Hand-over note after the visit to a specialist maker that sells camera robots through broadcast dealers. The end users run small green-screen studios without a camera operator. They need a six-axis collaborative robot arm that carries a studio camera and travels on a floor rail. Volume: 100 sets a year.

- Load: 10 kg at the tool face, camera included, its centre about 150 mm from that face. Reach at least 1150 mm from shoulder axis to wrist.
- Lens level and upright at any height from 0.6 to 1.65 m.
- Rail stroke at least 2.7 m, at 0.9 m/s. Floor space 4.7 x 1.0 m. Whole set at most 240 kg without the control box.
- Every joint turns at least 150° each way; base and shoulder at 100°/s, the others at 150°/s.
- People work beside it. It holds its position when power fails, the joints can be moved by hand without power, and the arm stops on contact. Foot gaps at the rail's ends follow ISO 13854.
- Studio dust and damp cleaning: arm to IP54.
- Floors are up to 5 mm out of level and take M10 anchors.
- Supply from the existing control box: 48 V, 900 W.
- Given interfaces: tool face ISO 9409-1-50-4-M6; arm foot with four M8 on a 170 mm circle; camera with 1/4-20 threads in top and bottom; 15 mm rods, 60 mm apart and 85 mm below the lens axis; monitor VESA 200 x 100.
- Monitor, video converter and 20 m of spare network cable ride along.
- Cameras are swapped often; none may drop during a swap.

Build cost aim: €22,000 without the camera. Tooling money: €40,000 in all. The maker is a small machining and assembly shop that buys in castings and mouldings. Two fitters install each set on site.

# The design

## What the load asks of each joint

The worst pose is the arm stretched out level. With the tool face down, 10 kg hang 1.30 m from the shoulder: 10 x 9.81 x 1.30 = 128 N·m. The arm's own weight brings this to an estimated 245 N·m at the shoulder and 110 at the elbow. If the wrist points the load outward, its lever grows to 1.45 m and adds 15 N·m, so the shoulder needs about 260 and the elbow 125.

At wrist 1 the load's centre lies up to 0.27 m off the axis, which makes 26 N·m, and the wrists' own weight adds about 4. The base carries no weight torque, only acceleration.

## One joint layout in three sizes

The gear must have no play that a zoom lens would show. A planetary gear with 3 arcminutes of backlash moves the wrist by 1.1 mm at 1.3 m, so strain wave gears of 101 to 1 go into all six joints. Each sits on one axis with a frameless motor.

One size throughout would save patterns, but gear and motor weigh 3.8 kg in the large size and 0.8 in the small one. Three large wrists would add 9 kg at about 1.2 m, or 106 N·m, which the shoulder can't hold. Six sizes would need six sets of patterns. Three sizes remain: 150 mm across for base and shoulder, 120 for the elbow, 90 for the wrists.

| | Large | Medium | Small |
|---|---|---|---|
| Motor, all day | 3.8 N·m | 1.95 | 0.5 |
| Joint, all day (x 101 x 0.7, rounded down) | 265 N·m | 135 | 35 |
| Needed | 260 | 125 | 30 |
| Controller's limit | 330 | 150 | 56 |
| Gear, at each start | 433 | 204 | 70 |
| Speed | 120°/s | 180 | 180 |

The gear's crossed roller bearing also carries the link, so no second output bearing is needed.

## Holding the arm when the power goes

A friction brake needs a ring coil round each motor shaft, which would lengthen every joint. Instead a sprung 5 mm pin drops between the four teeth of a ring on the shaft, and a solenoid holds it back under power. A rigid ring would stop the motor dead and pass the moving arm's whole impact through the gear, so the ring slips between two linings. In the large joint 300 N at a friction of 0.3 on two faces and a mean radius of 23.25 mm give 4.2 N·m, or 423 at the output. That is above the 330 N·m limit and well below the 841 that the gear bears at a stop, which leaves room for scatter in the friction.

The price is play. The ring can turn about a fifth of a turn before a tooth meets the pin, or 0.7° at the joint. Shoulder, elbow and wrist 1 together can let the load sag by about 30 mm at full reach.

## Wires inside, camera cables outside

Slip rings for up to 19 A and a bus in six joints cost too much, and the brief asks for 150° each way, not endless turning. So the wires run through a hollow tube on each axis and twist between two grommets. The same tube brings the output angle back to a second encoder behind the motor.

The camera's bundle is 10 mm thick. The wrist's tube has a 13 mm bore and already holds a 4.7 mm loom, so the bundle runs outside, in guide tubes held by clamps on the arm tubes. Travel is set at 180° each way, and 165° at the elbow, beyond which the links would meet.

## Castings, tubes and couplings

Each housing has a side port and a cored inside. At 600 housings a year in three sizes, die-casting tools would use up the tooling money, so housings and elbow corner are sand cast in A356, with 2 mm of stock on machined faces. The four cap shapes, 700 pieces a year, are moulded in polypropylene.

The arm tubes are extruded 6063, 110 and 85 mm across. At its bored seat the upper tube sees 330,000 x 55 / 1.87 million = 10 MPa, and even three times that at the screw holes would be low beside the 70 or so that 6063-T6 bears in fatigue, so stiffness and the joints' widths set the diameter. Links meet on spigots with rings of radial screws, and rubber bands hide the heads. The tube roots are also bonded on spigots 40 and 30 mm long. Shear there is M/(πr²L): 1.0 MPa at 330 N·m and 1.1 at 150.

## Getting the lens to 1.65 m

Bolted straight to the carriage, the shoulder would stand 371 mm high and the lens would reach 371 + 1184 - 243 = 1312 mm. A 500 mm column of slotted profile and a 25 mm top plate put the shoulder at 896 mm and the lens at up to 1837. The slots also take monitor, converter and cable reel without further drilling.

## Two beams under a leaning arm

A single beam would take the arm's 260 N·m as pure roll. Two beams 440 mm apart turn it into a couple of 590 N. Half the moving weight is about 470 N, so the light side lifts by some 120 N: the sliders must hold both ways, and clamps hold the beams down.

Both beams are bought as one belt-driven unit. Making guides and belt drives in-house would cost more labour at 100 sets. The servo's 2.4 N·m x 10 x 0.9 on a 43 mm pulley radius give 500 N. They stop about 95 kg from 1 m/s in 95 mm, and the limit sensors leave 120. In steel, carriage plate and top plate would add 27 kg and stretch this to 122 mm, so both are aluminium, as are the sleepers.

The energy chain lies between the beams. Beside them its 290 mm tray would widen the track and lie where people step. Its loop stands 185 mm high, so two extruded risers lift the carriage over it. At the driven end the loop runs ahead of the carriage, toward the drive shaft's guard. With 140 mm of idle beam there, only 20 mm would stay between the two once the buffers are pressed in, and a foot needs 120. The idle length is therefore 250 mm, which leaves 130.

On site, jack screws level each of the four sleepers, and slotted shims from 0.1 to 6 mm fill the gap. The left beam is pushed against dowels. The right one floats until the carriage has been run along it and has set the gauge.

## Swapping the camera

Four screws from below would leave one person holding the camera while turning a key. A plate stays on the camera and slides into a dovetail on the tool face. A sprung pin catches it by itself, and two M4 screws then take out the play. Until the pin has clicked in, and while it is pulled, a slip of the hand would drop the camera. So a lanyard 100 mm long joins mount and plate; its hook goes in first and comes off last. If 10 kg fall by 100 mm and stretch it by 10, it takes up 98 N x 0.11 m = 10.8 J and pulls with 2 x 10.8 / 0.01 = 2.2 kN at most. It breaks at 5 kN, and its M4 screws shear at about 4. Two 15 mm rods below the camera support the lens.

## Assembly and service

A joint is built on the bench: gear and motor first, then brake and motor encoder, output flange, output encoder and board. Both code rings sit on ring nuts, so a joint comes apart without breaking a bond. Shims set each encoder's air gap. The arm then grows from the base outward, with the wires fed through at each joint. The caps close it before the camera mount goes on. With a link propped and its cap off, a knob draws the brake pin back.

## Check against the brief

Four changes asked for in this list still have to be worked out, and the model that follows doesn't have them: more teeth on the brake rings, a pull for the brake in each joint's cap, laser scanners on the carriage, and a shock absorber in the camera's lanyard. All of them concern people's safety, so each one holds up its release.

- **Load:** not shown yet. By estimate the shoulder has only 2% in hand in its worst pose and the elbow 8%, so a heat run must confirm both.
- **Reach:** met, 1300 mm to the axis of wrist 3.
- **Lens height:** met; the top is 1837 mm, and 0.6 m lies well within the arm's range, as the wrist is then only 53 mm below the shoulder.
- **Rail:** met, 3.0 m at 1 m/s.
- **Floor space:** met, 4.32 m over the rail heads and 0.84 m from the sleepers' ends to the servo's.
- **Mass:** met. The budget is 196 kg, but the pieces as drawn add up to about 215; to be weighed.
- **Turning range and speed:** met by the bare arm, 165° or more, at 120 and 180°/s. The wires' twist over about 100 mm in each wrist and the outside camera cables' slack at the ends of travel are to be tested.
- **Holding without power:** missed. The arm stays up, but can sag by about 30 mm before the pins catch. The brake rings need more teeth; how many still let the pin drop in at speed has to be worked out, and the sag that remains is a question to the buyer. A stop from top speed strikes the pin with an estimated force of just under 4 kN; to be tested.
- **Moving by hand:** missed. It works only slowly, as the link must be propped, a cap must come off first and one hand must hold the knob. Otherwise the shoulder's brake slips at about 325 N at full reach with the arm upright; in other poses the arm's weight adds to this or takes from it. To free someone who is trapped, each joint's cap needs a recessed, sealed pull for that knob, which the cap moulds, taller at the wrists, and the IP54 test must take in; until it is drawn it must stay clear of the knob, or its friction could hold the brake pin up. The link must still be propped or held before the pull is used, or it falls on that person.
- **Stop on contact:** to be tested on the arm, missed on the rail. The arm judges contact from motor current, which is coarser than a force sensor; a contact that it feels stops the rail too. The rail can push with 1400 N at its peak, so people stay off the track while it runs. A safety laser scanner at each end of the carriage must stop the rail before it reaches anyone; the scanners' field has to be worked out from the reach of arm and camera beyond the carriage, the stopping distance and their response time, and they add to the build cost.
- **Foot gap:** met. With the buffers pressed in, 128 mm stay between slider and rail head at the tighter end, and 130 between the energy chain's loop and the drive shaft's guard; ISO 13854 asks for 120.
- **IP54:** to be tested. O-rings at the outputs, rubber bands over the couplings and foam gaskets under the caps are provided.
- **Uneven floor:** met, by shims up to 6 mm; the sleepers have 11 mm holes for the M10 anchors.
- **Supply:** met for the arm, but only because the controller plans moves within the box's 900 W, or about 19 A. The converter's lead takes up to 1.8 A of this, so the arm's limit is set to 17 A. Two large joints at rated torque and full speed would take 33 A. Missed for the rail: its servo gets a drive of its own in the box, which runs on the mains and not on the 48 V. Whether the existing box has room for it is a question to the buyer.
- **Interfaces and ride-along equipment:** met: four M6 on 50 mm at the tool face, four M8 on 170 mm at the foot, 1/4-20 camera screws, 15 mm rods 60 mm apart and 85 below the lens axis, VESA 200 x 100. Monitor, converter and 20 m of cable ride on the column.
- **Two fitters on site:** not shown. A rail beam with its fittings weighs about 45 kg; how two people lift it and the arm has to be worked out.
- **Safe swap:** to be tested with 10 kg, once the lanyard has its shock absorber. The camera is safe once the catch has clicked in: 98 N at the tip of its 4 mm pin, 5 mm beyond the guide, make 78 MPa, and stainless steel yields at about 200. Until then, and while its pin is pulled, the camera must be held by hand, and the lanyard must catch it if the hand slips. By the sum above the lanyard bears twice the pull, and its screws 1.8 times. The joints may not: with the tool face down, the mount hangs about 116 mm from wrist 1's axis, where 2.2 kN would make 255 N·m, and the gear bears 143 at a stop. With the arm stretched out, the elbow would get 1510 N·m and the shoulder 2860, where the gears bear 369 and 841. How far the arm's give lowers this isn't known, so the lanyard needs a shock absorber, whose pull and stretch have to be worked out from these limits. The test must take in all three gears, and after any such fall they must be checked before the arm is used again.
- **Cost and tooling:** not costed. Quotes must still be set against the €22,000 a set and the €40,000 of tooling. Sand casting, three joint sizes, the bought rail and the sawn profiles serve both.

design.py (build123d, millimetres) builds the pieces and their assembly, and ends with product, the parts list, where each made piece names the folder of its shop programs. Its other words: bodies: what moves as one, the first standing still; joins: how the copies of a body hold; joints: a tree, each at 0 in the pose drawn; holds_by: the pair that keeps a setting, or hand, or load; stops: copies that meet at the end of a range; couples: gears, screws, belts and cables; springs: their two ends; order: each copy with the way it comes from, and how far; show: about six seconds of the product at work; yearly: how many are made in a year; spec: the ratings, loads, sizes and flows of such a product; drives: what moves each axis; tools: tool points with their payload; unit: two parts of one bought reducer or screw; harnesses: wires and cables with their ends, holds and runs, cut to length. Part 1 of 4:

FILE: design.py
"""Studio camera robot: a six-axis collaborative arm for 10 kg, on a column that rides a floor rail."""

from functools import cache
from math import cos, dist, pi, radians, sin, tan

from build123d import *


# ---------------------------------------------------------------- the arm's axes
SHOULDER_HEIGHT = 127.3
UPPER_ARM = 612
FOREARM = 572.3
FOREARM_STEP = 127.8  # from the upper tube's centre back to the forearm's
TOOL_REACH = 92.2
POSE = (-73, -11, -70, 8, 0, 8)  # J1 to J6; at 0 the arm stands upright
TRAVEL = (180, 180, 165, 180, 180, 180)
RATIO = 101  # 200-tooth flexspline held, 202-tooth ring as the output

# ---------------------------------------------------------------- threads
PITCH = {2: 0.4, 3: 0.5, 4: 0.7, 5: 0.8, 6: 1, 8: 1.25}
CLEARANCE = {2: 2.4, 3: 3.4, 4: 4.5, 5: 5.5, 6: 6.6, 8: 9}
HEAD = {2: 3.8, 3: 5.5, 4: 7, 5: 8.5, 6: 10, 8: 13}  # ISO 4762
SINK_M8 = (15, 9)  # counterbore: diameter, depth
WASHER, WASHER_T = {6: (6.4, 12), 8: (8.4, 16)}, 1.6  # ISO 7089
TRIPOD_D, TRIPOD_PITCH = 6.35, 1.27  # 1/4-20 UNC

# ---------------------------------------------------------------- common to all joints
PLAY, SPIGOT_PLAY = 0.04, 0.1  # come off each pilot and each coupling's spigot
TIGHT, SEAT_PLAY = 0.04, 0.02  # interference of a ground press fit; play round a gear or a bearing's outer ring, in a seat gauged to H7
LIP = 1.3  # the output flange's bright rim
SEAM_SLANT = 15
GASKET, GASKET_GAP = 3, 2  # closed-cell EPDM with an adhesive back, stuck on the housing and squeezed by a third
CAP_DOME, CAP_DRAFT, CAP_NOTCH = 1, 1, 7.5
SLIDE_RING, BAND_STRETCH = 1, 0.022
STOCK = 2  # machining stock on the castings
BEARING_LIP, WAVE_SPRING, PILOT, ROTOR_OVERHANG, BARREL_PLAY = 1, 1, 1.5, 1, 0.5
CORD, LIP_SEAL_W, LIP_SEAL_TIGHT = 1.5, 3, 0.15  # the output seal, and the seal between motor shaft and cable tube, pressed in to ISO 6194
WEAR_SLEEVE_T, WEAR_SLEEVE_L = 0.25, 8  # the hard, ground track of that seal
WEAR_SLEEVE_TIGHT = {30: 0.1, 20: 0.08, 17: 0.08}  # its interference, by its bore
SHAFT_COLLAR, CAM_RELIEF = 1.2, 0.5  # what bears on an inner ring; the room between the wave generator and the step in its shaft
STAR_T, STAR_TEETH, STAR_TOOTH = 2, 4, (9, 4)  # the brake ring, and a tooth's width at root and tip
PIN_D, PIN_STROKE, PIN_GAP = 5, 3, 1  # drawn back, the pin ends flush with its guide, one gap over the ring
DISC_T, LINING_T, CLUTCH_SPRING, CLUTCH_WELL, CLUTCH_PLAY = 1, 0.5, 1.5, 1.5, 0.2  # the brake's slip clutch
NUT_PITCH, NUT_COLLAR, NUT_WALL, NUT_SLOT = 0.75, 1, 1.5, (2, 1)  # the ring nuts that carry the code rings
SOLENOID_D, SOLENOID_H, SOLENOID_ANGLE, BRAKE_SPRING = 12, 22, 120, (9, 18)
ARMATURE_D, POLE_Z, SPRING_POCKET = 6.5, (12, 13.6), 3.2  # the coned pole runs from the first height to the second
NOSE_M, NOSE_PITCH, NOSE_THREAD, NOSE_D = 8, 1, 5, 7  # the solenoid's nose: its thread, and the plain guide beyond it
LUG_W, LUG_FILLET, LUG_PLAY = 16, 6, 0.5  # the heat sink's lug, which backs that guide down to the brake ring
TAIL_D, KNOB_D, KNOB_H = 2, 8, 4.5  # the brake's release by hand
ENCODER_T, ENCODER_ANGLE, READER_HOLES = 2, 250, (-24, 40)
CHIP_H, RIDE_HEIGHT, READER_SHIM = 1.3, 0.4, 0.8  # the output reader's shim is chosen from 0 to 1.7, in steps of 0.1, to give the ride height
MOTOR_READER_SHIM = 0.2  # the motor reader's is chosen in the same way, from 0 to 0.9
SINK_ROOM, SINK_T, STANDOFF, GAP_PAD, BOARD_T = 12, 4, 8, 9, 1.6
GEAR_SCREWS, FLANGE_SCREWS = 12, 16  # by friction alone each ring holds twice the peak torque
PLATE_SCREWS, PLATE_SCREW_L = (45, 135, 225, 315), 25
LEAD_NOTCH, ENCODER_NOTCH, GROMMET_HEAD, GROMMET_LIP = 16, 12, 5, 1
COUPLING_DOWEL = (2, 8)
NOSE_L = SINK_T + SINK_ROOM - LINING_T - STAR_T - PIN_GAP


class JointSize:
    """One size of joint. z runs along its axis from the coupling face to the cap; the side port looks along x."""

    def __init__(self, **sizes):
        vars(self).update(sizes)
        self.r, self.port_r, self.plate_r = self.d / 2, self.d / 2 - 1, self.plate_d / 2
        self.band_w, self.band_bore = self.skirt_z - LIP, round(self.skirt_d * (1 - BAND_STRETCH), 1)
        self.front_z = self.skirt_z + SLIDE_RING + 0.2
        self.web_z = self.spigot_l + 0.5
        self.gear_z = self.web_z + self.web
        self.case_z = self.gear_z + self.ring_w
        self.bulkhead_z = self.gear_z + self.gear_l
        self.nose_z = self.gear_z + 1.5
        self.cam_z = self.nose_z + self.gear / 2
        self.motor_z = self.bulkhead_z + BEARING_LIP + self.bearing[2]
        self.stack_z = self.motor_z + 1 + self.winding
        self.rotor_z, self.rotor_l = self.stack_z - ROTOR_OVERHANG, self.stack + 2 * ROTOR_OVERHANG
        self.plate_z = self.stack_z + self.stack + self.winding + 2.5
        self.brake_z = self.plate_z + self.plate_t
        self.well_z = self.brake_z - CLUTCH_WELL
        self.bearing_z = (self.bulkhead_z + BEARING_LIP, self.well_z - BEARING_LIP - WAVE_SPRING - self.bearing[2])
        self.star_z = self.brake_z + LINING_T
        self.lining_z = (self.brake_z, self.star_z + STAR_T)
        self.disc_z = (self.brake_z - DISC_T, self.lining_z[1] + LINING_T)
        self.motor_ring_z = self.disc_z[1] + DISC_T + CLUTCH_SPRING + NUT_COLLAR
        self.sink_z = self.brake_z + SINK_ROOM
        self.deck_z = self.sink_z + SINK_T
        self.lug_z = self.deck_z - NOSE_L
        self.output_ring_z = self.deck_z + READER_SHIM + BOARD_T + CHIP_H + RIDE_HEIGHT
        self.board_z = self.deck_z + STANDOFF
        self.parts_z = self.board_z + BOARD_T
        self.boss_z = self.parts_z + self.pillar
        self.pin_r = self.encoder_d / 2 + 6.5
        self.reader_r, self.rim_r = self.encoder_d / 2 + 5, self.pillar_r - 4.5
        self.lead_r = self.stator_d / 2 - 3.5
        self.journal_d, self.flats, self.clutch_d = self.bearing[0] - 1, self.bearing[0] - 3, self.encoder_d + 2
        self.brake_thread, self.pipe_thread = self.bearing[0] - 2, self.pipe_bearing[0] - 1
        self.spring_bore = self.brake_thread + 2 * NUT_WALL + 0.5
        self.pipe_bore, self.lip_seal_d = self.pipe_bearing[0] - 4, self.shaft_bore + 2


# The gears have the catalogue sizes of hat-type units 32, 25 and 17.
# clutch: the newtons on the brake ring's two linings; at a friction of 0.3 it slips at 1.3 times the joint's peak torque.
# preload: the newtons of the wave washer on the motor's floating rear bearing.
LARGE = JointSize(
    name="Large", d=150, port_z=96, port_x=80, blend=10, seam=61, crown=90, edge=8, skirt_z=14, band_t=3, skirt_d=143,
    pillars=(30, 90, 150, 210, 270, 330), pillar_r=64.5,
    wall=5, spigot_d=133, spigot_l=13.5, port_bore=117, m=5, screws=12, screw_z=8, screw_l=12, web=7, web_screw_l=16,
    gear=32, gear_d=142, gear_l=42, teeth_d=81, ring_d=110, ring_w=14, ring_pcd=100, case_pcd=132, gear_screw_l=40, thread_ring=19, seal_d=142,
    stator_d=100, stack=25, winding=6.5, air_d=75, hub_d=62, bearing=(40, 52, 7), preload=80, shaft_bore=33,
    pipe_bearing=(30, 37, 4), grip=6.8, clutch=300, spring_w=3, plate_d=137, plate_t=4, encoder_d=52, pillar=35, cap_wall=3)
MEDIUM = JointSize(
    name="Medium", d=120, port_z=76, port_x=66, blend=8, seam=49, crown=72, edge=6, skirt_z=12, band_t=4, skirt_d=110,
    pillars=(60, 180, 300), pillar_r=50,
    wall=4.5, spigot_d=102, spigot_l=11.5, port_bore=89, m=4, screws=10, screw_z=7, screw_l=10, web=5, web_screw_l=12,
    gear=25, gear_d=110, gear_l=34, teeth_d=63, ring_d=85, ring_w=10, ring_pcd=77, case_pcd=102, gear_screw_l=35, thread_ring=16, seal_d=110,
    stator_d=85, stack=18, winding=5.5, air_d=63, hub_d=51, bearing=(30, 37, 4), preload=60, shaft_bore=23,
    pipe_bearing=(20, 27, 4), grip=4.7, clutch=180, spring_w=3, plate_d=108, plate_t=3, encoder_d=40, pillar=25, cap_wall=3)
SMALL = JointSize(
    name="Small", d=90, port_z=63.7, port_x=52, blend=10, seam=38, crown=57, edge=5.5, skirt_z=9.5, band_t=2, skirt_d=85,
    pillars=(60, 180, 300), pillar_r=36,
    wall=4, spigot_d=77, spigot_l=9, port_bore=67, m=3, screws=8, screw_z=5.8, screw_l=8, web=4, web_screw_l=10,
    gear=17, gear_d=80, gear_l=26.5, teeth_d=43, ring_d=60, ring_w=6.5, ring_pcd=54, case_pcd=74, gear_screw_l=30, thread_ring=15, seal_d=84,
    stator_d=60, stack=10, winding=4, air_d=43, hub_d=33, bearing=(25, 32, 4), preload=50, shaft_bore=19,
    pipe_bearing=(17, 23, 4), grip=4.7, clutch=85, spring_w=2.2, plate_d=80, plate_t=3.5, encoder_d=32, pillar=18, cap_wall=2.5)
JOINT_SIZES = (LARGE, LARGE, MEDIUM, SMALL, SMALL, SMALL)


class CORNER:
    """The unpowered elbow corner: it couples to the medium joint, and has a small joint's port."""
    name, r, wall, blend = "Corner", 55, 4.5, 6
    port_z = FOREARM_STEP - MEDIUM.port_z
    port_x, seam, crown, edge = 62, 38, 61, 6
    pillars, pillar_r = (60, 180, 300), 45
    seat_z, spot_d, rib_r, pillar, cap_wall = 66, 10, 4.5, 40, 3
    rib_z, boss_z = seat_z + STOCK, seat_z + pillar


# ---------------------------------------------------------------- base, tubes, tool flange
BASE_H = SHOULDER_HEIGHT - LARGE.port_z
BASE_D, BASE_PCD, BASE_HOLE, BASE_EAR = 190, 170, 8.5, 12
BASE_BORE, BASE_ROOF, BASE_DOWEL, BASE_DOWEL_R = 124, 5, 8, 68
BASE_DOWEL_DEPTH, BASE_DOWEL_SLOT = 10, 9  # one dowel places the base in a round seat; the other only clocks it, in a slot so long
BASE_FLAT, BASE_SOCKET_Z = 71, 15
BASE_CUTOUT, BASE_INSERT, BASE_SOCKET_SCREWS = (22, 22, 3), 21, 30  # heavy-duty connector, size 3A
ADAPTER_H = 20
UPPER_TUBE_L = UPPER_ARM - LARGE.port_x - MEDIUM.port_x - ADAPTER_H
FOREARM_TUBE_L = FOREARM - CORNER.port_x - SMALL.port_x
TUBE_BORE, ROOT_L = {MEDIUM: 100, SMALL: 76}, {MEDIUM: 40, SMALL: 30}  # as extruded; the long spigot that is bonded into a tube's root
WIRE_DISC_T, WIRE_DISC_OVERSIZE, WIRE_DISC_SLIT, WIRE_DISC_PITCH, TOOL_GRIP = 9, 2, 0.2, 145, 2.4
TOOL_H = TOOL_REACH - SMALL.port_z
TOOL_BOSS_D, TOOL_BOSS_H, TOOL_RECESS_D, TOOL_RECESS_H, TOOL_PCD = 63, 6.5, 31.5, 6, 50  # ISO 9409-1-50-4-M6
TOOL_FLAT, TOOL_FLAT_W, TOOL_SOCKET_Z = 41, 13, -8.5
TOOL_FLOOR, TOOL_WELL, TOOL_WELL_R, TOOL_BOARD_D, TOOL_BOARD_SCREWS = -13.5, -16, 25, 64, 57

# ---------------------------------------------------------------- cable guides
GUIDE_D, GUIDE_WALL, GUIDE_L = 20, 1.5, 424
CLAMP_W, CLAMP_WALL, CLAMP_SLIT, CLAMP_EAR, CLAMP_CHEEK = 18, 5, 3, 16, 8
BUNDLE_D, GRIP_BORE, PLUG_OVERSIZE = 10, 8.6, 0.4  # the camera cables, and the rubber that grips them
CLAMP_SPAN = GUIDE_L - CLAMP_W - 6
UPPER_GUIDE_R, FOREARM_GUIDE_R = 86, 68

# ---------------------------------------------------------------- camera; x looks along the lens, z = 0 is the tool face
MOUNT_W, MOUNT_L, MOUNT_H, MOUNT_T, MOUNT_R, MOUNT_SCREWS = 76, 122, 50, 10, 8, (100, 30)
MOUNT_PILOT, MOUNT_SEAT, MOUNT_POCKET, PLATE_WINDOW = 4, 10, (64, 52, 12), (60, 32, 12)
DOVETAIL_W, DOVETAIL_H, DOVETAIL_ANGLE, DOVETAIL_PLAY, LOCK_SCREWS = 54, 10, 60, 0.1, 40
LOCK_SPOT_D, LOCK_SPOT_Y = 6, -28  # spot faces in the dovetail's flank, on which the lock screws' threads start
CATCH_M, CATCH_PITCH, CATCH_THREAD, CATCH_PIN, CATCH_STROKE, CATCH_Z = 8, 0.75, 5, 4, 5, 7  # the dovetail's safety catch
CATCH_SPRING = (-1, 10)  # seat and fitted length
CATCH_NOTCH, CATCH_RAMP = 6, (18, 6)  # its notch in the camera plate, and the ramp that pushes its pin back
LANYARD_LINE = [(-25, -12), (46, -12), (46, -45)]  # x and z: from its screw in the mount to its screw in the camera plate
LANYARD_W, LANYARD_T, LANYARD_EYE, LANYARD_HOOK = 8, 2, 9.6, (48, 12, 6)
CAMERA_L, CAMERA_W, CAMERA_H = 130, 124, 175
CAMERA_BACK_L, CAMERA_BACK_TOP, CAMERA_BACK_H = 58, -22, 130
CAMERA_SOCKETS = ((-40, -55), (-40, -90), (-40, -125))  # y, z: video, network, power
SIDE_SOCKETS = (-42, -64, -86, -108, -130)  # z; the last is the lens'
LENS_L, LENS_R, HOOD = 262, 52, (140, 122, 45)
ROD_D, ROD_WALL, ROD_L, ROD_SPAN, ROD_TO_AXIS = 15, 3, 500, 60, 85  # 15 mm lightweight support standard
ROD_BORE, ROD_DROP, ROD_TAIL = 15.1, 11, 90
ROD_BLOCK_W, ROD_BLOCK_H, ROD_CLAMP_L, ROD_BRIDGE_L, ROD_BRIDGE_X, ROD_CLAMP_SCREWS = 90, 25, 70, 20, 275, 40
CAMERA_REAR, CAMERA_FOOT = -CAMERA_L / 2 - CAMERA_BACK_L, -MOUNT_H - CAMERA_H
LENS_Z = CAMERA_FOOT - ROD_DROP + ROD_TO_AXIS

# ---------------------------------------------------------------- rail, carriage and column
RAIL_TRAVEL = (-2650, 350)  # the working stroke
GAUGE, BEAM_W, BEAM_H = 440, 80, 100
SLIDER_L, SLIDER_T, RAIL_HEAD_L, RAIL_HEAD_H = 400, 20, 100, 118
# A limit sensor trips so far past the stroke and so far before the buffers; from 1 m/s the rated 500 N stop the carriage in 95
SENSOR_TRIP, OVERRUN = 10, 120
BELT_CLAMP_L, FLAG_L, FLAG_T, SENSOR_GAP = 360, 200, 2, 2
BUFFER_D, BUFFER_L, BUFFER_STROKE, BUFFER_Z = 20, 90, 12, 84
LOOP_ROOM = 250  # idle length at the driven end: with the buffers pressed in, 130 stay between the energy chain's loop and the drive shaft's guard
FOOT_ROOM = 70  # idle length at the other end: with the buffer pressed in, 128 stay between slider and head (ISO 13854: 120 for a foot)
SHAFT_GUARD_D, SHAFT_GUARD_WALL = 35, 2  # a standing tube round the drive shaft
AXLE_COVER, BEAM_GROOVE = (28, 50), (4, 2, 86)  # depth and width; width, depth and height
PULLEY_D, BELT_W, BELT_T, RAIL_SHAFT_D, SERVO_SOCKETS = 86, 32, 3, 25, (180, 230)
SLEEPER_L, SLEEPER_W, SLEEPER_T, SLEEPER_PITCH = 650, 80, 15, 1280
ANCHOR_SPAN, ANCHOR_HOLE = 616, 11  # for the studio floor's M10 anchors
# Jack screws level each sleeper; shims, of 0.1 to 6 as the floor needs, then fill the gap under each beam, and the anchors are tightened on them
FLOOR_SHIM_L, FLOOR_SHIM_T, FLOOR_SHIM_SLOT, JACK_Y, JACK_L = 150, 3, 12, -24, 20
DATUM_DOWEL, DATUM_DEPTH, DATUM_SPAN = (8, 20), 10, 60  # two in each sleeper, against which the left beam is pushed
FOOT_CLAMP_L, FOOT_CLAMP_W, FOOT_CLAMP_H, BEAM_LEDGE = 50, 26, 22, 15
FOOT_CLAMP_HEEL, FOOT_CLAMP_RELIEF = 5, 1
RISER_H, RISER_TOP, RISER_WEB, RISER_FLANGE = 85, 48, 20, 14
RISER_EDGE = 0.5  # the die breaks the profile's outer corners
RISER_FOOT_SPAN, RISER_FOOT_SCREWS, RISER_TOP_SCREWS = 64, (60, 100, 140, 180), (-160, 0, 160)
CARRIAGE_W, CARRIAGE_L, CARRIAGE_T = 520, 440, 20
CABLE_SLOT, CABLE_SLOT_Y = (56, 80, 12), -127
COLUMN_W, COLUMN_H, SLOT_PITCH = 160, 500, 40
SLOT_W, SLOT_LIP, SLOT_ROOM, SLOT_DEPTH = 8, 4.5, 16, 12.5  # profile slot 8
TOP_W, TOP_T, PLATE_CORNER = 170, 25, 6
EDGE_BREAK = 0.3  # on both faces of the plates and sleepers
COLUMN_THREAD = 18
GUSSET_L, GUSSET_H, GUSSET_T, GUSSET_TOE, GUSSET_SEAT = 80, 160, 30, 10, 19
GUSSET_SCREW_Y, GUSSET_SCREW_Z, GUSSET_POCKET = 63, 115, 16
GUSSET_COVER_T, GUSSET_COVER_SCREWS = 3, (-10, 65)  # up the slope from the cover's middle
TRAY_W, TRAY_H, TRAY_T, TRAY_SCREWS = 290, 60, 1.5, 200
TRAY_HEM = 6  # folded inward, so that hands and cables meet no cut edge
CHAIN_W, CHAIN_H, CHAIN_WALL, CHAIN_LINK, CHAIN_END_L, CHAIN_GRIP = 62, 35, 4, 45, 30, 14.5
CHAIN_R, CHAIN_LINKS, CHAIN_MOVING_Y, CHAIN_SPACER_W = 75, 46, -222, 100  # two links stay straight at each end of the travel
MONITOR = (650, 40, 385)
MONITOR_SOCKETS = ((175, 75), (165, 45))
MONITOR_DROP, MONITOR_ARM, VESA = 205, 100, (200, 100)  # VESA MIS-E 200 x 100
BRACKET_T, BRACKET_H = 3, 130
CONVERTER, CONVERTER_DROP = (145, 45, 135), 220
CLIP_EYE, CLIP_DROP = (25, 8), (345, 90)
FERRITE, FERRITE_PITCH = (9.2, 19, 30), 38
COIL_D, COIL_W, COIL_CABLE, COIL_X, COIL_DROP = 230, 56, 9, 195, 375
STRAP_W, STRAP_T, STRAP_ANGLES = 12, 1.5, (90, 210, 330)
DRUM_D, DRUM_FLANGE, DRUM_L, DRUM_FLOOR, DRUM_SCREWS, REEL_Y = 120, 148, 63, 14, 60, -25

RAIL_STOPS = (RAIL_TRAVEL[0] - SENSOR_TRIP - OVERRUN, RAIL_TRAVEL[1] + SENSOR_TRIP + OVERRUN)
BEAM_Y = (RAIL_STOPS[0] - BELT_CLAMP_L / 2 - BUFFER_L - LOOP_ROOM, RAIL_STOPS[1] + BELT_CLAMP_L / 2 + BUFFER_L + FOOT_ROOM)
BEAM_L = BEAM_Y[1] - BEAM_Y[0]
SLEEPER_Y = [sum(BEAM_Y) / 2 + (1.5 - k) * SLEEPER_PITCH for k in range(4)]
TRAY_L, TRAY_Y = SLEEPER_PITCH - 1, [y - SLEEPER_PITCH / 2 for y in SLEEPER_Y[:3]]
PULLEY_Z = BEAM_H - BELT_T - PULLEY_D / 2
RAIL_Z = FLOOR_SHIM_T + SLEEPER_T
RISER_Z = RAIL_Z + BEAM_H + 1 + SLIDER_T
CARRIAGE_Z = RISER_Z + RISER_H
COLUMN_Z = CARRIAGE_Z + CARRIAGE_T
CHAIN_L, CHAIN_FIXED_Y = CHAIN_LINKS * CHAIN_LINK, CHAIN_MOVING_Y + sum(RAIL_TRAVEL) // 2
CHAIN_BEND_Y = round((CHAIN_MOVING_Y + CHAIN_FIXED_Y - CHAIN_L + pi * CHAIN_R) / 2)
CHAIN_Z = [RAIL_Z + TRAY_T + CHAIN_H / 2 + rise for rise in (0, 2 * CHAIN_R)]
CHAIN_SPACER_H = CARRIAGE_Z - CHAIN_Z[1] - CHAIN_H / 2
BASE_Z = COLUMN_Z + COLUMN_H + TOP_T
SLOTS = [(k - 1.5) * SLOT_PITCH for k in range(4)]
COLUMN_FOOT_SCREWS = [(x, y) for x in SLOTS[::3] for y in SLOTS[::3]]
COLUMN_TOP_SCREWS = [spot for a in SLOTS[1:3] for b in SLOTS[::3] for spot in ((a, b), (b, a))]


# ---------------------------------------------------------------- features that many pieces share
UP = (Align.CENTER, Align.CENTER, Align.MIN)
DOWN = (Align.CENTER, Align.CENTER, Align.MAX)
FLIP = Rot(180, 0, 0)


def polar(r, angle):
    return r * cos(radians(angle)), r * sin(radians(angle))


def spaced(count):
    """Angles of a screw ring."""
    return [(k + 0.5) * 360 / count for k in range(count)]


def around(r, angles, z):
    return [Pos(*polar(r, angle), z) for angle in angles]


def radial(r, angles, z):
    """Places on a cylinder, their z looking outward."""
    return [Rot(0, 0, angle) * Pos(r, 0, z) * Rot(0, 90, 0) for angle in angles]


def chamfered(corners):
    """The points of a half section whose corners are (r, z) or (r, z, chamfer)."""
    points = []
    for k, (r, z, *size) in enumerate(corners):
        for other in (corners[k - 1], corners[(k + 1) % len(corners)]) if size else ():
            share = size[0] / dist((r, z), other[:2])
            points.append((r + (other[0] - r) * share, z + (other[1] - z) * share))
        if not size:
            points.append((r, z))
    return points


def turned(corners):
    with BuildPart() as body:
        with BuildSketch(Plane.XZ):
            with BuildLine():
                Polyline(chamfered(corners), close=True)
            make_face()
        revolve(axis=Axis.Z)
    return body.part


def ring(bore, outside, z, height):
    return turned([(bore / 2, z), (outside / 2, z), (outside / 2, z + height), (bore / 2, z + height)])


def thread_depths(m, engaged, pitch=None):
    """Depth of the thread and of the core hole for a screw that goes in so far."""
    return [engaged + turns * (pitch or PITCH[m]) for turns in (2, 4)]


@cache
def tapped(m, engaged, pitch=None):
    """A blind tapped hole, downward from z = 0."""
    thread, core = thread_depths(m, engaged, pitch)
    r = round(m - (pitch or PITCH[m]), 1) / 2
    return turned([(0, 0), (m / 2, 0), (m / 2, -thread), (r, -thread), (r, -core), (0, -core - 0.6 * r)])


def notch(inner_r, width, angle):
    """A round-ended wire notch that runs outward from inner_r."""
    with BuildPart() as slot:
        with BuildSketch():
            with Locations(polar(inner_r + 50, angle)):
                SlotOverall(100, width, rotation=angle)
        extrude(amount=200, both=True)
    return slot.part


def port(size):
    """The coupling face of a side port, its z looking outward."""
    return Pos(size.port_x, 0, size.port_z) * Rot(0, 90, 0)


def seam(size, lift=0):
    """The slanted plane on which a cap meets its housing."""
    return Plane(Pos(0, 0, size.port_z + size.seam) * Rot(0, -SEAM_SLANT, 0)).offset(lift)


def spigot(size, z=0, length=None):
    """The outer corners of a coupling's spigot, from its root at z to its tip."""
    return [((size.spigot_d - SPIGOT_PLAY) / 2, z), ((size.spigot_d - SPIGOT_PLAY) / 2, z + (length or size.spigot_l), 0.5)]


def coupling_screws(size):
    """The countersunk screws of a coupling lie just under the skirt's surface, hidden by the gap band."""
    return radial(size.skirt_d / 2 - 0.3, spaced(size.screws), size.screw_z)


def skirt_hole(size):
    head, hole = 1.12 * size.m, CLEARANCE[size.m] / 2
    depth = (size.skirt_d - size.spigot_d) / 2 + 0.5
    return turned([(0, 0.35), (head + 0.35, 0.35), (hole, hole - head), (hole, -depth), (0, -depth)])


def spigot_hole(size):
    depth = (size.skirt_d - size.port_bore) / 2 + 0.5
    return ring(0, size.m, -depth, depth)


def coupling_dowel(size):
    """One dowel across the butt faces clocks each coupling."""
    return Pos((size.spigot_d + size.skirt_d) / 4, 0)


def dowel_hole(size):
    """Half of it lies in each side of a coupling."""
    r, depth = COUPLING_DOWEL[0] / 2, COUPLING_DOWEL[1] / 2 + 0.5
    return coupling_dowel(size) * turned([(0, -depth - 0.6 * r), (r, -depth), (r, depth), (0, depth + 0.6 * r)])


# ---------------------------------------------------------------- joint: made pieces
@cache
def housing_skin(size):
    """Barrel and side port with their blend, longer than the housing at all three ends."""
    with BuildPart() as skin:
        with Locations((0, 0, size.port_z)):
            Cylinder(size.r, 3 * size.r, rotation=(0, 0, 180))
            Cylinder(size.port_r, size.port_x + 30, rotation=(0, 90, 0), align=UP)
        fillet(skin.edges().filter_by(GeomType.BSPLINE), size.blend)
    return skin.part


@cache
def housing_room(size):
    """The cored inside: gear room, stator sleeve on four ribs, wire space and side port."""
    floor, top = size.bulkhead_z + size.thread_ring, size.plate_z + STOCK
    sleeve, inner = size.stator_d / 2 + 4, size.r - size.wall
    gear, neck, motor = size.gear_d / 2 - STOCK, size.bearing[1] / 2 - 1.2 - STOCK, size.stator_d / 2 - 1.5 - STOCK
    with BuildPart() as gear_barrel:
        Cylinder(size.r, floor, align=UP)
        Cylinder(sleeve, top, align=UP)
    with BuildPart() as side:
        with Locations(port(size)):
            add(turned([(0, -size.port_x), (size.port_r - size.wall - 1, -size.port_x), (size.port_r - size.wall - 1, -10), (size.port_bore / 2 - 1, -4), (0, -4)]))
        split(bisect_by=Plane.XY.offset(floor))
        with Locations(port(size)):
            add(ring(0, size.port_bore, -size.port_x, size.port_x + size.spigot_l + 30))
        add(gear_barrel.part, mode=Mode.SUBTRACT)
    with BuildPart() as room:
        add(turned([(0, -20), (gear, -20), (gear, size.bulkhead_z - STOCK, 1.5), (neck, size.bulkhead_z - STOCK), (neck, size.motor_z + STOCK),
                    (motor, size.motor_z + STOCK, 1.5), (motor, top), (sleeve, top), (sleeve, floor, 1.5), (inner, floor, 1.5),
                    (inner, size.port_z + size.crown + 25), (0, size.port_z + size.crown + 25)]), rotation=(0, 0, 180))
        add(side.part)
        with Locations((0, 0, floor)):
            with PolarLocations((sleeve + size.r) / 2 - 1, len(PLATE_SCREWS), PLATE_SCREWS[0]):
                Box(size.r - sleeve, 8, top - floor, align=UP, mode=Mode.SUBTRACT)
    return room.part


def gear_bores(size):
    """The turned steps in a housing's front: the seal's land, the gear's seat and the bearing's lip."""
    land, gear, seat = ((d + SEAT_PLAY) / 2 for d in (size.seal_d, size.gear_d, size.bearing[1]))
    step = [(land, size.gear_z + PILOT + 1), (gear, size.gear_z + PILOT + 3)] * (land > gear)
    return [(land + 0.5, size.front_z), (land, size.front_z + 0.5), *step, (gear, size.bulkhead_z), (seat - 1.2, size.bulkhead_z)]


def housing_bores(size):
    """All machined steps inside a housing, up to the barrel round the motor plate, the heat sink and the board."""
    seat, stator, barrel = (size.bearing[1] + SEAT_PLAY) / 2, size.stator_d / 2, size.plate_r + BARREL_PLAY
    return [(0, size.front_z), *gear_bores(size), (seat - 1.2, size.bearing_z[0]), (seat, size.bearing_z[0]), (seat, size.motor_z, 0.4),
            (stator - 1.5, size.motor_z), (stator - 1.5, size.stack_z), (stator, size.stack_z), (stator, size.plate_z, 0.4), (barrel, size.plate_z),
            (barrel, size.boss_z), (0, size.boss_z)]


def gear_screw_grip(size):
    return size.gear_screw_l - (size.bulkhead_z - size.case_z)


def plate_screw_grip(size):
    return PLATE_SCREW_L - (size.deck_z - size.plate_z)


def make_housing(size):
    with BuildPart() as housing:
        add(housing_skin(size))
        split(bisect_by=Plane.XY.offset(size.front_z))
        split(bisect_by=seam(size), keep=Keep.BOTTOM)
        split(bisect_by=Plane(port(size)), keep=Keep.BOTTOM)
        with Locations(port(size)):
            add(turned([(0, 0), *spigot(size), (0, size.spigot_l)]))
            add(dowel_hole(size), mode=Mode.SUBTRACT)
        add(housing_room(size), mode=Mode.SUBTRACT)
        add(turned(housing_bores(size)), mode=Mode.SUBTRACT)
        with Locations([place * FLIP for place in around(size.case_pcd / 2, spaced(GEAR_SCREWS), size.bulkhead_z)]):
            add(tapped(size.m, gear_screw_grip(size)), mode=Mode.SUBTRACT)
        with Locations(around(size.pillar_r, PLATE_SCREWS, size.plate_z)):
            add(tapped(3, plate_screw_grip(size)), mode=Mode.SUBTRACT)
        with Locations([port(size) * place for place in coupling_screws(size)]):
            add(spigot_hole(size), mode=Mode.SUBTRACT)
    return housing.part


def cap_form(size, inset):
    """The cap's outside (inset 0) or its room, with the notches of its screws; it reaches below the seam."""
    top, low = size.port_z + size.crown - inset, size.port_z + size.seam - size.r * tan(radians(SEAM_SLANT)) - 2
    r = size.r - inset
    rim = r - (top - CAP_DOME - low) * tan(radians(CAP_DRAFT))
    with BuildPart() as form:
        with BuildSketch(Plane.XZ) as half:
            with BuildLine():
                Polyline((0, top), (0, low), (r, low), (rim, top - CAP_DOME))
                TangentArc((0, top), (rim, top - CAP_DOME), tangent=(1, 0))
            make_face()
            fillet(half.vertices().sort_by_distance((rim, top - CAP_DOME))[0], size.edge - inset)
        revolve(axis=Axis.Z)
        with BuildSketch(Plane.XY.offset(size.boss_z + size.cap_wall - inset)):
            with PolarLocations(size.pillar_r + 10, len(size.pillars), size.pillars[0]):
                SlotCenterToCenter(20, CAP_NOTCH + 1.6 * inset)
        extrude(amount=15, taper=-3, mode=Mode.SUBTRACT)
    return form.part


def make_cap(size):
    with BuildPart() as cap:
        add(cap_form(size, 0))
        add(cap_form(size, size.cap_wall), mode=Mode.SUBTRACT)
        split(bisect_by=seam(size, GASKET_GAP))
        with Locations(around(size.pillar_r, size.pillars, size.boss_z)):
            Cylinder(CLEARANCE[3] / 2, size.cap_wall, align=UP, mode=Mode.SUBTRACT)
    return cap.part


def gasket_radii(size):
    """Long and short half axes of the gasket's outside and of its hole."""
    return [(r / cos(radians(SEAM_SLANT)), r) for r in (size.r - 0.2, size.r - 3.6)]


def make_gasket(size):
    outside, hole = gasket_radii(size)
    with BuildPart() as gasket:
        with BuildSketch():
            Ellipse(*outside)
            Ellipse(*hole, mode=Mode.SUBTRACT)
        extrude(amount=GASKET)
    return gasket.part


def skirt(size):
    """The corners of a coupling's female half, from the floor of its bore to the band's seat."""
    return [(size.spigot_d / 2, size.web_z), (size.spigot_d / 2, 0, 0.5), (size.port_r, 0, 0.3), (size.port_r, LIP), (size.skirt_d / 2, LIP)]


def seal_groove(size):
    """Floor radius, start and width of the output seal's groove."""
    return size.seal_d / 2 - 0.85 * CORD, size.gear_z - 1.5, 2


def output_flange_section(size):
    rim, hole = size.seal_d / 2 - 0.3, (size.pipe_bearing[0] + 1) / 2
    return [*skirt(size), (size.skirt_d / 2, size.skirt_z), (rim, size.skirt_z), (rim, size.gear_z + PILOT, 0.3),
            (size.ring_d / 2, size.gear_z + PILOT, 0.3), (size.ring_d / 2, size.gear_z), (hole, size.gear_z, 0.3), (hole, size.web_z, 0.5)]


def make_output_flange(size):
    floor, z, width = seal_groove(size)
    with BuildPart() as flange:
        add(turned(output_flange_section(size)))
        add(ring(2 * floor, size.d, z, width), mode=Mode.SUBTRACT)
        with Locations(around(size.ring_pcd / 2, spaced(FLANGE_SCREWS), size.gear_z)):
            Hole(CLEARANCE[size.m] / 2)
        with Locations(coupling_screws(size)):
            add(skirt_hole(size), mode=Mode.SUBTRACT)
        add(dowel_hole(size), mode=Mode.SUBTRACT)
    return flange.part


def make_band(size):
    return ring(size.band_bore, size.skirt_d + 2 * size.band_t, LIP, size.band_w)


def make_slide_ring(size):
    return ring(size.seal_d - 0.2, size.d - 1, 0, SLIDE_RING)


def nut_seat(d, ring_z):
    """The corners of a shaft's threaded end, from the shoulder on which its ring nut is tightened."""
    return [(d / 2, ring_z - 2 * NUT_COLLAR), (d / 2, ring_z + ENCODER_T, 0.4)]


def thread_relief(d, ring_z):
    """Floor radius, start and width of the groove at that shoulder."""
    return d / 2 - 0.55, ring_z - 2 * NUT_COLLAR, 1.3


def ring_nut_section(d, collar_d, bore=None):
    """Its code ring is bonded onto the collar's top, z = 0; bore is the thread's core hole."""
    inner, hub = (bore or d) / 2, d / 2 + NUT_WALL - PLAY / 2
    return [(inner, -2 * NUT_COLLAR), (hub, -2 * NUT_COLLAR), (hub, -NUT_COLLAR), (collar_d / 2, -NUT_COLLAR), (collar_d / 2, 0, 0.2),
            (hub, 0), (hub, ENCODER_T, 0.3), (inner, ENCODER_T)]


def make_ring_nut(d, collar_d):
    """Slotted for a pin spanner."""
    with BuildPart() as nut:
        add(turned(ring_nut_section(d, collar_d)))
        with Locations((0, 0, ENCODER_T)):
            Box(collar_d, *NUT_SLOT, align=DOWN, mode=Mode.SUBTRACT)
    return nut.part


def brake_nut(size):
    """Thread and collar of the nut that loads the clutch spring."""
    return size.brake_thread, size.clutch_d


def tube_nut(size):
    return size.pipe_thread, size.pipe_thread + 6


def shaft_seats(size):
    """Diameter, start and end of the motor shaft's ground seats: the wave generator's, and the two bearings' (k5)."""
    d, cam = size.bearing[0], size.cam_z + CAM_RELIEF
    return (d - 1 + TIGHT, size.nose_z, cam), (d + 0.01, cam, size.motor_z), (d + 0.01, size.bearing_z[1], size.disc_z[0])


def motor_shaft_section(size, stock=0):
    """stock is what the lathe leaves on the ground seats."""
    (nose_d, start, cam), (seat_d, *_), _ = shaft_seats(size)
    nose, seat, journal = nose_d / 2 + stock, seat_d / 2 + stock, (size.journal_d - CLUTCH_PLAY) / 2
    bore, seal, collar, hub = size.shaft_bore / 2, size.lip_seal_d / 2, size.bearing[0] / 2 + SHAFT_COLLAR, (size.hub_d - 0.06) / 2
    front, back, (root, tip) = size.rotor_z, size.rotor_z + size.rotor_l, nut_seat(size.brake_thread, size.motor_ring_z)
    return [(seal, start, 0.3), (nose, start, 0.5 + stock), (nose, cam), (seat, cam, 0.2 + stock / 2), (seat, size.motor_z), (collar, size.motor_z),
            (collar, front - 1.5), (hub + 1, front - 1.5), (hub + 1, front), (hub, front), (hub, back, 0.5), (collar, back),
            (collar, size.bearing_z[1]), (seat, size.bearing_z[1]), (seat, size.disc_z[0], 0.2 + stock), (journal, size.disc_z[0]),
            (journal, root[1]), root, tip, (bore, tip[1], 0.3), (bore, start + LIP_SEAL_W), (seal, start + LIP_SEAL_W)]


def make_motor_shaft(size):
    floor, z, width = thread_relief(size.brake_thread, size.motor_ring_z)
    with BuildPart() as shaft:
        add(turned(motor_shaft_section(size)))
        add(ring(2 * floor, size.d, z, width), mode=Mode.SUBTRACT)
        with Locations((0, 0, size.disc_z[0])):
            with GridLocations(0, size.flats + 5, 1, 2):
                Box(size.journal_d, 5, SINK_ROOM, align=UP, mode=Mode.SUBTRACT)  # the flats drive the clutch discs
    return shaft.part


def shaft_spacer_section(size):
    bore, r = (size.bearing[0] + SPIGOT_PLAY) / 2, size.bearing[0] / 2 + SHAFT_COLLAR
    return [(bore, size.cam_z, 0.2), (r, size.cam_z), (r, size.bearing_z[0]), (bore, size.bearing_z[0], 0.2)]


def make_shaft_spacer(size):
    """The wave generator is pressed home on it, and clamps the front bearing against the shaft's collar: that bearing takes the gear's thrust both ways."""
    return turned(shaft_spacer_section(size))


def cable_tube_section(size):
    d, bore, (root, tip) = size.pipe_bearing[0], size.pipe_bore / 2, nut_seat(size.pipe_thread, size.output_ring_z)
    seat, sleeve, shank, sleeve_end = (d + 1 - PLAY) / 2, (d + WEAR_SLEEVE_TIGHT[d]) / 2, (d - SEAT_PLAY) / 2, size.gear_z + WEAR_SLEEVE_L
    return [(bore, 0, 0.5), (d / 2 + 2, 0, 0.3), (d / 2 + 2, size.web_z), (seat, size.web_z), (seat, size.gear_z, 0.2),
            (sleeve, size.gear_z), (sleeve, sleeve_end), (shank, sleeve_end + 1), (shank, root[1], 0.2), root, tip, (bore, tip[1], 0.3)]


def grommet_groove(size):
    """Diameter, start and width of the groove in the cable tube's mouth, into which the grommet's lip snaps."""
    return size.pipe_bore + 2 * GROMMET_LIP + PLUG_OVERSIZE, BOARD_T, 1.5


def make_cable_tube(size):
    floor, z, width = thread_relief(size.pipe_thread, size.output_ring_z)
    with BuildPart() as tube:
        add(turned(cable_tube_section(size)))
        add(ring(2 * floor, size.d, z, width), mode=Mode.SUBTRACT)
        add(ring(0, *grommet_groove(size)), mode=Mode.SUBTRACT)
    return tube.part


def motor_plate_section(size):
    seat, pilot, step = (size.bearing[1] + SEAT_PLAY) / 2, (size.stator_d - PLAY) / 2, size.rim_r - PLAY / 2
    return [(seat, size.bearing_z[1], 0.3), (seat + 3, size.bearing_z[1], 0.3), (seat + 3, size.plate_z - PILOT), (pilot, size.plate_z - PILOT, 0.3),
            (pilot, size.plate_z), (size.plate_r, size.plate_z, 0.3), (size.plate_r, size.brake_z - 1), (step, size.brake_z - 1), (step, size.brake_z, 0.3),
            (size.clutch_d / 2 + 1, size.brake_z), (size.clutch_d / 2 + 1, size.well_z), (seat - 1.8, size.well_z),
            (seat - 1.8, size.well_z - BEARING_LIP), (seat, size.well_z - BEARING_LIP)]


def make_motor_plate(size):
    with BuildPart() as plate:
        add(turned(motor_plate_section(size)))
        add(notch(size.lead_r - 3.5, LEAD_NOTCH, 0), mode=Mode.SUBTRACT)
        with Locations(around(size.pillar_r, PLATE_SCREWS, size.brake_z)):
            Hole(CLEARANCE[3] / 2)
    return plate.part


def heat_sink_section(size):
    seat, hollow = (size.pipe_bearing[1] + SEAT_PLAY) / 2, size.clutch_d / 2 + LUG_PLAY
    floor = size.sink_z + BEARING_LIP
    return [(size.rim_r, size.brake_z - 1, 0.3), (size.plate_r, size.brake_z - 1, 0.3), (size.plate_r, size.deck_z, 0.3), (seat, size.deck_z, 0.3),
            (seat, floor), (seat - 1, floor), (seat - 1, size.sink_z), (hollow, size.sink_z), (hollow, size.lug_z), (size.rim_r, size.lug_z)]


def sink_room(size):
    """The room under the heat sink, all round but for the brake pin's lug."""
    with BuildSketch() as room:
        with Locations(Rot(0, 0, SOLENOID_ANGLE)):
            Circle(size.rim_r)
            Rectangle(size.r, LUG_W, align=(Align.MIN, Align.CENTER), mode=Mode.SUBTRACT)
        fillet(room.vertices().sort_by_distance((0, 0))[-2:], LUG_FILLET)
    return room.sketch


def reader_screws(size, side, z):
    """side 1: the output encoder's reader, on top of the heat sink; -1: the motor's, under it."""
    return around(size.reader_r, [ENCODER_ANGLE + side * angle for angle in READER_HOLES], z)


def make_heat_sink(size):
    with BuildPart() as sink:
        add(turned(heat_sink_section(size)))
        extrude(Pos(0, 0, size.lug_z) * sink_room(size), amount=size.sink_z - size.lug_z, mode=Mode.SUBTRACT)
        add(notch(size.lead_r - 3.5, LEAD_NOTCH, 0), mode=Mode.SUBTRACT)
        add(notch(size.plate_r - 10.5, ENCODER_NOTCH, ENCODER_ANGLE), mode=Mode.SUBTRACT)
        with Locations(around(size.pillar_r, PLATE_SCREWS, size.deck_z)):
            Hole(CLEARANCE[3] / 2)
        with Locations(around(size.pillar_r, size.pillars, size.deck_z)):
            add(tapped(3, 6), mode=Mode.SUBTRACT)
        with Locations(reader_screws(size, 1, size.deck_z) + reader_screws(size, -1, size.deck_z)):
            Hole(2 / 2)
        with Locations(around(size.pin_r, [SOLENOID_ANGLE], size.deck_z)):
            CounterBoreHole(NOSE_D / 2, NOSE_M / 2, NOSE_THREAD + 2 * NOSE_PITCH)
    return sink.part


def make_brake_ring(size):
    """A gap lies under the pin. Stopped from top speed, the ring strikes with under 4 kN: 650 MPa in the hardened pin, 2 mm beyond its guide."""
    root, tip, (foot, crest) = size.clutch_d / 2 + 1, size.pin_r + 1.5, STAR_TOOTH
    with BuildPart() as star:
        with BuildSketch() as outline:
            Circle(root)
            with PolarLocations(root, STAR_TEETH, SOLENOID_ANGLE + spaced(STAR_TEETH)[0]):
                Polygon((-1, -foot / 2), (tip - root, -crest / 2), (tip - root, crest / 2), (-1, foot / 2), align=None)
            fillet(outline.edges().filter_by(GeomType.LINE).vertices(), 1)
            Circle(size.journal_d / 2, mode=Mode.SUBTRACT)
        extrude(amount=STAR_T)
    return star.part


def make_clutch_disc(size):
    with BuildPart() as disc:
        with BuildSketch() as bore:
            Circle(size.journal_d / 2)
            Rectangle(size.journal_d + 1, size.flats + CLUTCH_PLAY, mode=Mode.INTERSECT)
        Cylinder(size.clutch_d / 2, DISC_T, align=UP)
        extrude(bore.sketch, amount=DISC_T, mode=Mode.SUBTRACT)
    return disc.part


def make_brake_lining(size):
    return ring(size.journal_d, size.clutch_d, 0, LINING_T)


def reader_outline(size):
    """An arc with two screw holes."""
    r = size.encoder_d / 2
    with BuildSketch() as arc:
        Circle(r + 10)
        Circle(r - 3, mode=Mode.SUBTRACT)
        Polygon((0, 0), polar(3 * r, -48), polar(3 * r, 48), align=None, mode=Mode.INTERSECT)
        with Locations([polar(size.reader_r, angle) for angle in READER_HOLES]):
            Circle(CLEARANCE[2] / 2, mode=Mode.SUBTRACT)
    return arc.sketch


def make_reader_shim(size, thickness=READER_SHIM):
    with BuildPart() as shim:
        extrude(reader_outline(size), amount=thickness)
    return shim.part


def make_drive_board(size):
    with BuildPart() as board:
        add(ring(size.pipe_bore, size.plate_d, 0, BOARD_T))
        add(notch(size.plate_r - 12, LEAD_NOTCH, 0), mode=Mode.SUBTRACT)
        add(notch(size.plate_r - 9, ENCODER_NOTCH, ENCODER_ANGLE), mode=Mode.SUBTRACT)
        with Locations(around(size.pillar_r, size.pillars, BOARD_T)):
            Hole(3.2 / 2)
        with Locations(around(size.pin_r, [SOLENOID_ANGLE], BOARD_T)):
            Hole(SOLENOID_D / 2 + 0.5)
    return board.part


# ---------------------------------------------------------------- joint: bought pieces
def roller_track(size, gap):
    """The crossed roller bearing's V, between the gear's two rings."""
    r, z, v = size.ring_d / 2, (size.case_z + size.bulkhead_z) / 2, size.m / 2 - 0.3
    return [(r + gap, z - v), (r + v + gap, z), (r + gap, z + v)]


def make_gear_case(size):
    """The output bearing's outer ring with the hat-shaped flexspline."""
    r, wall, brim = size.gear_d / 2, size.teeth_d / 2, size.bulkhead_z - 1.5
    with BuildPart() as case:
        add(turned([(r, size.case_z, 0.3), (size.ring_d / 2 + 0.05, size.case_z), *roller_track(size, 0.05), (size.ring_d / 2 + 0.05, brim), (wall, brim),
                    (wall, size.gear_z + 1), (wall - 0.8, size.gear_z + 1), (wall - 0.8, brim + 0.8), (size.ring_d / 2, brim + 0.8),
                    (size.ring_d / 2, size.bulkhead_z), (r, size.bulkhead_z, 0.5)]))
        with Locations(around(size.case_pcd / 2, spaced(GEAR_SCREWS), size.bulkhead_z)):
            Hole(CLEARANCE[size.m] / 2)
    return case.part


def make_gear_output(size):
    """The rigid ring, in one with the output bearing's inner ring."""
    r, teeth, mesh, back = size.ring_d / 2 - 0.01, size.teeth_d / 2 + 0.05, size.gear_z + size.gear / 2 + 1, size.bulkhead_z - 2.5
    with BuildPart() as output:
        add(turned([(teeth, size.gear_z), (r, size.gear_z, 0.5), *roller_track(size, -0.01), (r, back), (teeth + size.m, back), (teeth + size.m, mesh + 2), (teeth, mesh)]))
        with Locations(around(size.ring_pcd / 2, spaced(FLANGE_SCREWS), size.gear_z)):
            Cylinder(size.m / 2, size.web_screw_l - size.web + 2, align=UP, mode=Mode.SUBTRACT)
    return output.part


def make_wave_generator(size):
    """The oval cam with its thin ball bearing, drawn round."""
    bore, r, z, width = (size.bearing[0] - 1) / 2, size.teeth_d / 2 - 0.85, size.nose_z, size.gear / 2
    race, hub = r - size.gear / 5, bore + 3
    return turned([(bore, z), (r, z, 0.3), (r, z + width - 2, 0.3), (race, z + width - 2), (race, z + 4), (hub, z + 4), (hub, z + width), (bore, z + width, 0.2)])


def stator_slots(size, mode):
    depth = (size.stator_d - size.air_d) / 2 - 4.5
    with Locations((0, 0, size.stack_z)):
        with PolarLocations(size.air_d / 2 + 1.5 + depth / 2, 18):
            Box(depth, size.air_d / 11, size.stack, align=UP, mode=mode)


def make_stator(size):
    with BuildPart() as stator:
        add(ring(size.air_d, size.stator_d - 0.06, size.stack_z, size.stack))
        stator_slots(size, Mode.SUBTRACT)
    return stator.part


def make_windings(size):
    with BuildPart() as windings:
        for z in (size.stack_z - size.winding, size.stack_z + size.stack):
            inner, outer = size.air_d / 2 + 1.3, size.stator_d / 2 - 2
            add(turned([(inner, z, 1), (outer, z, 1), (outer, z + size.winding, 1), (inner, z + size.winding, 1)]))
        stator_slots(size, Mode.ADD)
    return windings.part


def make_rotor(size):
    with BuildPart() as rotor:
        add(ring(size.hub_d, size.air_d - 1.2, size.rotor_z, size.rotor_l))
        with Locations((0, 0, size.rotor_z)):
            with PolarLocations(size.air_d / 2, 16):
                Box(5, 0.5, size.rotor_l, align=UP, mode=Mode.SUBTRACT)
    return rotor.part


def make_bearing_ring(sizes, outer):
    """One ring of a sealed ball bearing; the balls are drawn as a bead on the inner ring."""
    bore, outside, width = sizes
    middle, ball = (bore + outside) / 4 + (0.02 if outer else -0.02), (outside - bore) / 10
    r = outside / 2 if outer else bore / 2
    return turned([(r, 0, 0.3), (middle, 0), (middle, width / 2 - ball), (middle + ball, width / 2), (middle, width / 2 + ball), (middle, width), (r, width, 0.3)])


def make_wave_spring(size):
    return ring(size.bearing[1] - 3, size.bearing[1] - 0.6, size.bearing_z[1] + size.bearing[2], WAVE_SPRING)

def make_clutch_spring(size):
    return ring(size.spring_bore, size.spring_bore + 2 * size.spring_w, size.disc_z[1] + DISC_T - 0.2, CLUTCH_SPRING + 0.2)


def make_code_ring(size, thread):
    return ring(thread + 2 * NUT_WALL, size.encoder_d, 0, ENCODER_T)


def make_wear_sleeve(size):
    """It is pressed onto the cable tube, up to its shoulder; a long cone leads the seal's lip on."""
    bore = size.pipe_bearing[0] / 2
    return turned([(bore, 0), (bore + WEAR_SLEEVE_T, 0), (bore + WEAR_SLEEVE_T, WEAR_SLEEVE_L - 1), (bore + 0.1, WEAR_SLEEVE_L), (bore, WEAR_SLEEVE_L)])


def make_lip_seal(size):
    """It is pressed into the motor shaft's nose, and its lip, open toward the grease, runs on the wear sleeve."""
    lip, r = size.pipe_bearing[0] / 2 + WEAR_SLEEVE_T - 0.15, (size.lip_seal_d + LIP_SEAL_TIGHT) / 2
    return turned([(r, 0), (r, LIP_SEAL_W, 0.3), (lip + 0.5, LIP_SEAL_W), (lip, 0.6), (lip + 0.3, 0.2), (lip + 0.6, 0.2), (lip + 0.9, 2.2), (r - 0.5, 2.2), (r - 0.5, 0)])


def make_wire_grommet(size, grip):
    """Its head stands on z = 0 and grips the wires, its lip snaps behind the hole's edge, and its bore flares toward the cable tube."""
    seat, lip, end = (size.pipe_bore + PLUG_OVERSIZE) / 2, size.pipe_bore / 2 + GROMMET_LIP, -BOARD_T - GROMMET_LIP
    return turned([(grip / 2 + 2, end), (lip, end, 0.6), (lip, -BOARD_T), (seat, -BOARD_T), (seat, 0), (seat + 1.3, 0), (seat + 1.3, 1.2),
                   (grip / 2 + 2, GROMMET_HEAD), (grip / 2, GROMMET_HEAD, 0.5), (grip / 2, 1)])


def make_o_ring(groove):
    with BuildPart() as seal:
        Torus(groove[0] + CORD / 2, CORD / 2)
    return seal.part


def make_encoder_reader(size):
    """An arc of circuit board with the sensing chip and a six-way JST SH socket."""
    r = size.encoder_d / 2
    with BuildPart() as reader:
        extrude(reader_outline(size), amount=BOARD_T)
        with Locations((r - 1.2, 0, BOARD_T)):
            Box(3, 5, CHIP_H, align=UP)
        with Locations((r + 7.5, 0, BOARD_T)):
            Box(4.2, 8, 2.9, align=UP)
    return reader.part


def make_solenoid():
    """Tubular solenoid with a coned pole; its nose points down from z = 0, and guides the pin. At 48 V it pulls with 2 N over the full stroke."""
    guide, nose, tail, bore, pocket = PIN_D / 2 + 0.03, (NOSE_D - PLAY) / 2, TAIL_D / 2 + 0.1, ARMATURE_D / 2 + 0.05, SPRING_POCKET / 2
    return turned([(guide, -NOSE_L), (nose, -NOSE_L, 0.3), (nose, -NOSE_THREAD), (NOSE_M / 2, -NOSE_THREAD), (NOSE_M / 2, 0), (SOLENOID_D / 2, 0),
                   (SOLENOID_D / 2, SOLENOID_H, 0.5), (tail, SOLENOID_H), (tail, BRAKE_SPRING[1]), (pocket, BRAKE_SPRING[1]), (pocket, POLE_Z[1]),
                   (ARMATURE_D / 2, POLE_Z[0]), (bore, POLE_Z[0]), (bore, 0.5), (guide, 0.5)])


def make_brake_pin():
    """The solenoid's armature with the pin, drawn back as it is under power. With the link propped and the cap off, a pull on its knob frees the brake."""
    shoulder, pocket, knob = PIN_STROKE + 0.5, SPRING_POCKET / 2, SOLENOID_H + PIN_STROKE + 0.5
    return turned([(0, -NOSE_L), (PIN_D / 2, -NOSE_L, 0.2), (PIN_D / 2, shoulder), (ARMATURE_D / 2, shoulder), (ARMATURE_D / 2, POLE_Z[0]), (pocket, POLE_Z[1]),
                   (pocket, BRAKE_SPRING[0]), (TAIL_D / 2, BRAKE_SPRING[0]), (TAIL_D / 2, knob), (2, knob), (2, knob + KNOB_H - 2),
                   (KNOB_D / 2, knob + KNOB_H - 1.5), (KNOB_D / 2, knob + KNOB_H, 0.5), (0, knob + KNOB_H)])


def make_brake_spring():
    """At top speed a gap between two teeth passes in 3.2 ms or more, in which it drives the pin 1.2 mm in."""
    return ring(2.4, 3, 0, BRAKE_SPRING[1] - BRAKE_SPRING[0])


def make_gap_pad(size):
    """Soft thermal pad, squeezed between the power stage and the heat sink."""
    with BuildPart() as pad:
        with BuildSketch(Plane.XY.offset(size.deck_z)):
            Circle(size.pillar_r - 4)
            Circle(max(size.encoder_d / 2 + 2, size.pillar_r - 27), mode=Mode.SUBTRACT)
            Polygon((0, 0), polar(size.d, 56), polar(size.d, 96), align=None, mode=Mode.INTERSECT)
        extrude(amount=GAP_PAD)
    return pad.part


# ---------------------------------------------------------------- links
def base_section():
    return [(BASE_BORE / 2, 0, 0.5), (BASE_D / 2 + 1, 0), (BASE_D / 2 + 1, BASE_EAR), (LARGE.port_r, BASE_EAR), (LARGE.port_r, BASE_H, 0.3), *spigot(LARGE, BASE_H),
            (LARGE.port_bore / 2, BASE_H + LARGE.spigot_l, 0.5), (LARGE.port_bore / 2, BASE_H - BASE_ROOF), (BASE_BORE / 2, BASE_H - BASE_ROOF)]


def base_plan():
    """The base's foot from above, with its four ears."""
    with BuildSketch() as plan:
        Circle(LARGE.r)
        for angle in spaced(4)[:2]:
            SlotOverall(BASE_D, 24, rotation=angle)
        fillet([corner for corner in plan.vertices() if abs(Vector(corner).length - LARGE.r) < 0.01 and abs(corner.Y) > 1], 9)
    return plan.sketch


def base_dowel_slot(inset=0):
    """It points at the round seat, so that the dowels' distance may scatter."""
    with BuildSketch() as slot:
        with Locations((-BASE_DOWEL_R, 0)):
            SlotOverall(BASE_DOWEL_SLOT - 2 * inset, BASE_DOWEL - 2 * inset)
    return slot.sketch


BASE_SOCKET = Pos(0, -BASE_FLAT, BASE_SOCKET_Z) * Rot(90, 0, 0)


def make_base():
    with BuildPart() as base:
        add(turned(base_section()))
        extrude(base_plan(), amount=2 * BASE_H, mode=Mode.INTERSECT)
        with Locations(around(BASE_PCD / 2, spaced(4), BASE_EAR)):
            Hole(BASE_HOLE / 2)
        with Locations((BASE_DOWEL_R, 0)):
            Cylinder(BASE_DOWEL / 2, BASE_DOWEL_DEPTH, align=UP, mode=Mode.SUBTRACT)
        extrude(base_dowel_slot(), amount=BASE_DOWEL_DEPTH, mode=Mode.SUBTRACT)
        with Locations([Pos(0, 0, BASE_H) * place for place in coupling_screws(LARGE)]):
            add(spigot_hole(LARGE), mode=Mode.SUBTRACT)
        with Locations((0, 0, BASE_H)):
            add(dowel_hole(LARGE), mode=Mode.SUBTRACT)
        with BuildSketch(Plane(BASE_SOCKET)):
            RectangleRounded(*BASE_CUTOUT)
        extrude(amount=-14, mode=Mode.SUBTRACT)
        with Locations(BASE_SOCKET):
            Box(56, 40, 10, align=UP, mode=Mode.SUBTRACT)
            with GridLocations(BASE_SOCKET_SCREWS, 0, 2, 1):
                Cylinder(3 / 2, 14, align=DOWN, mode=Mode.SUBTRACT)
    return base.part
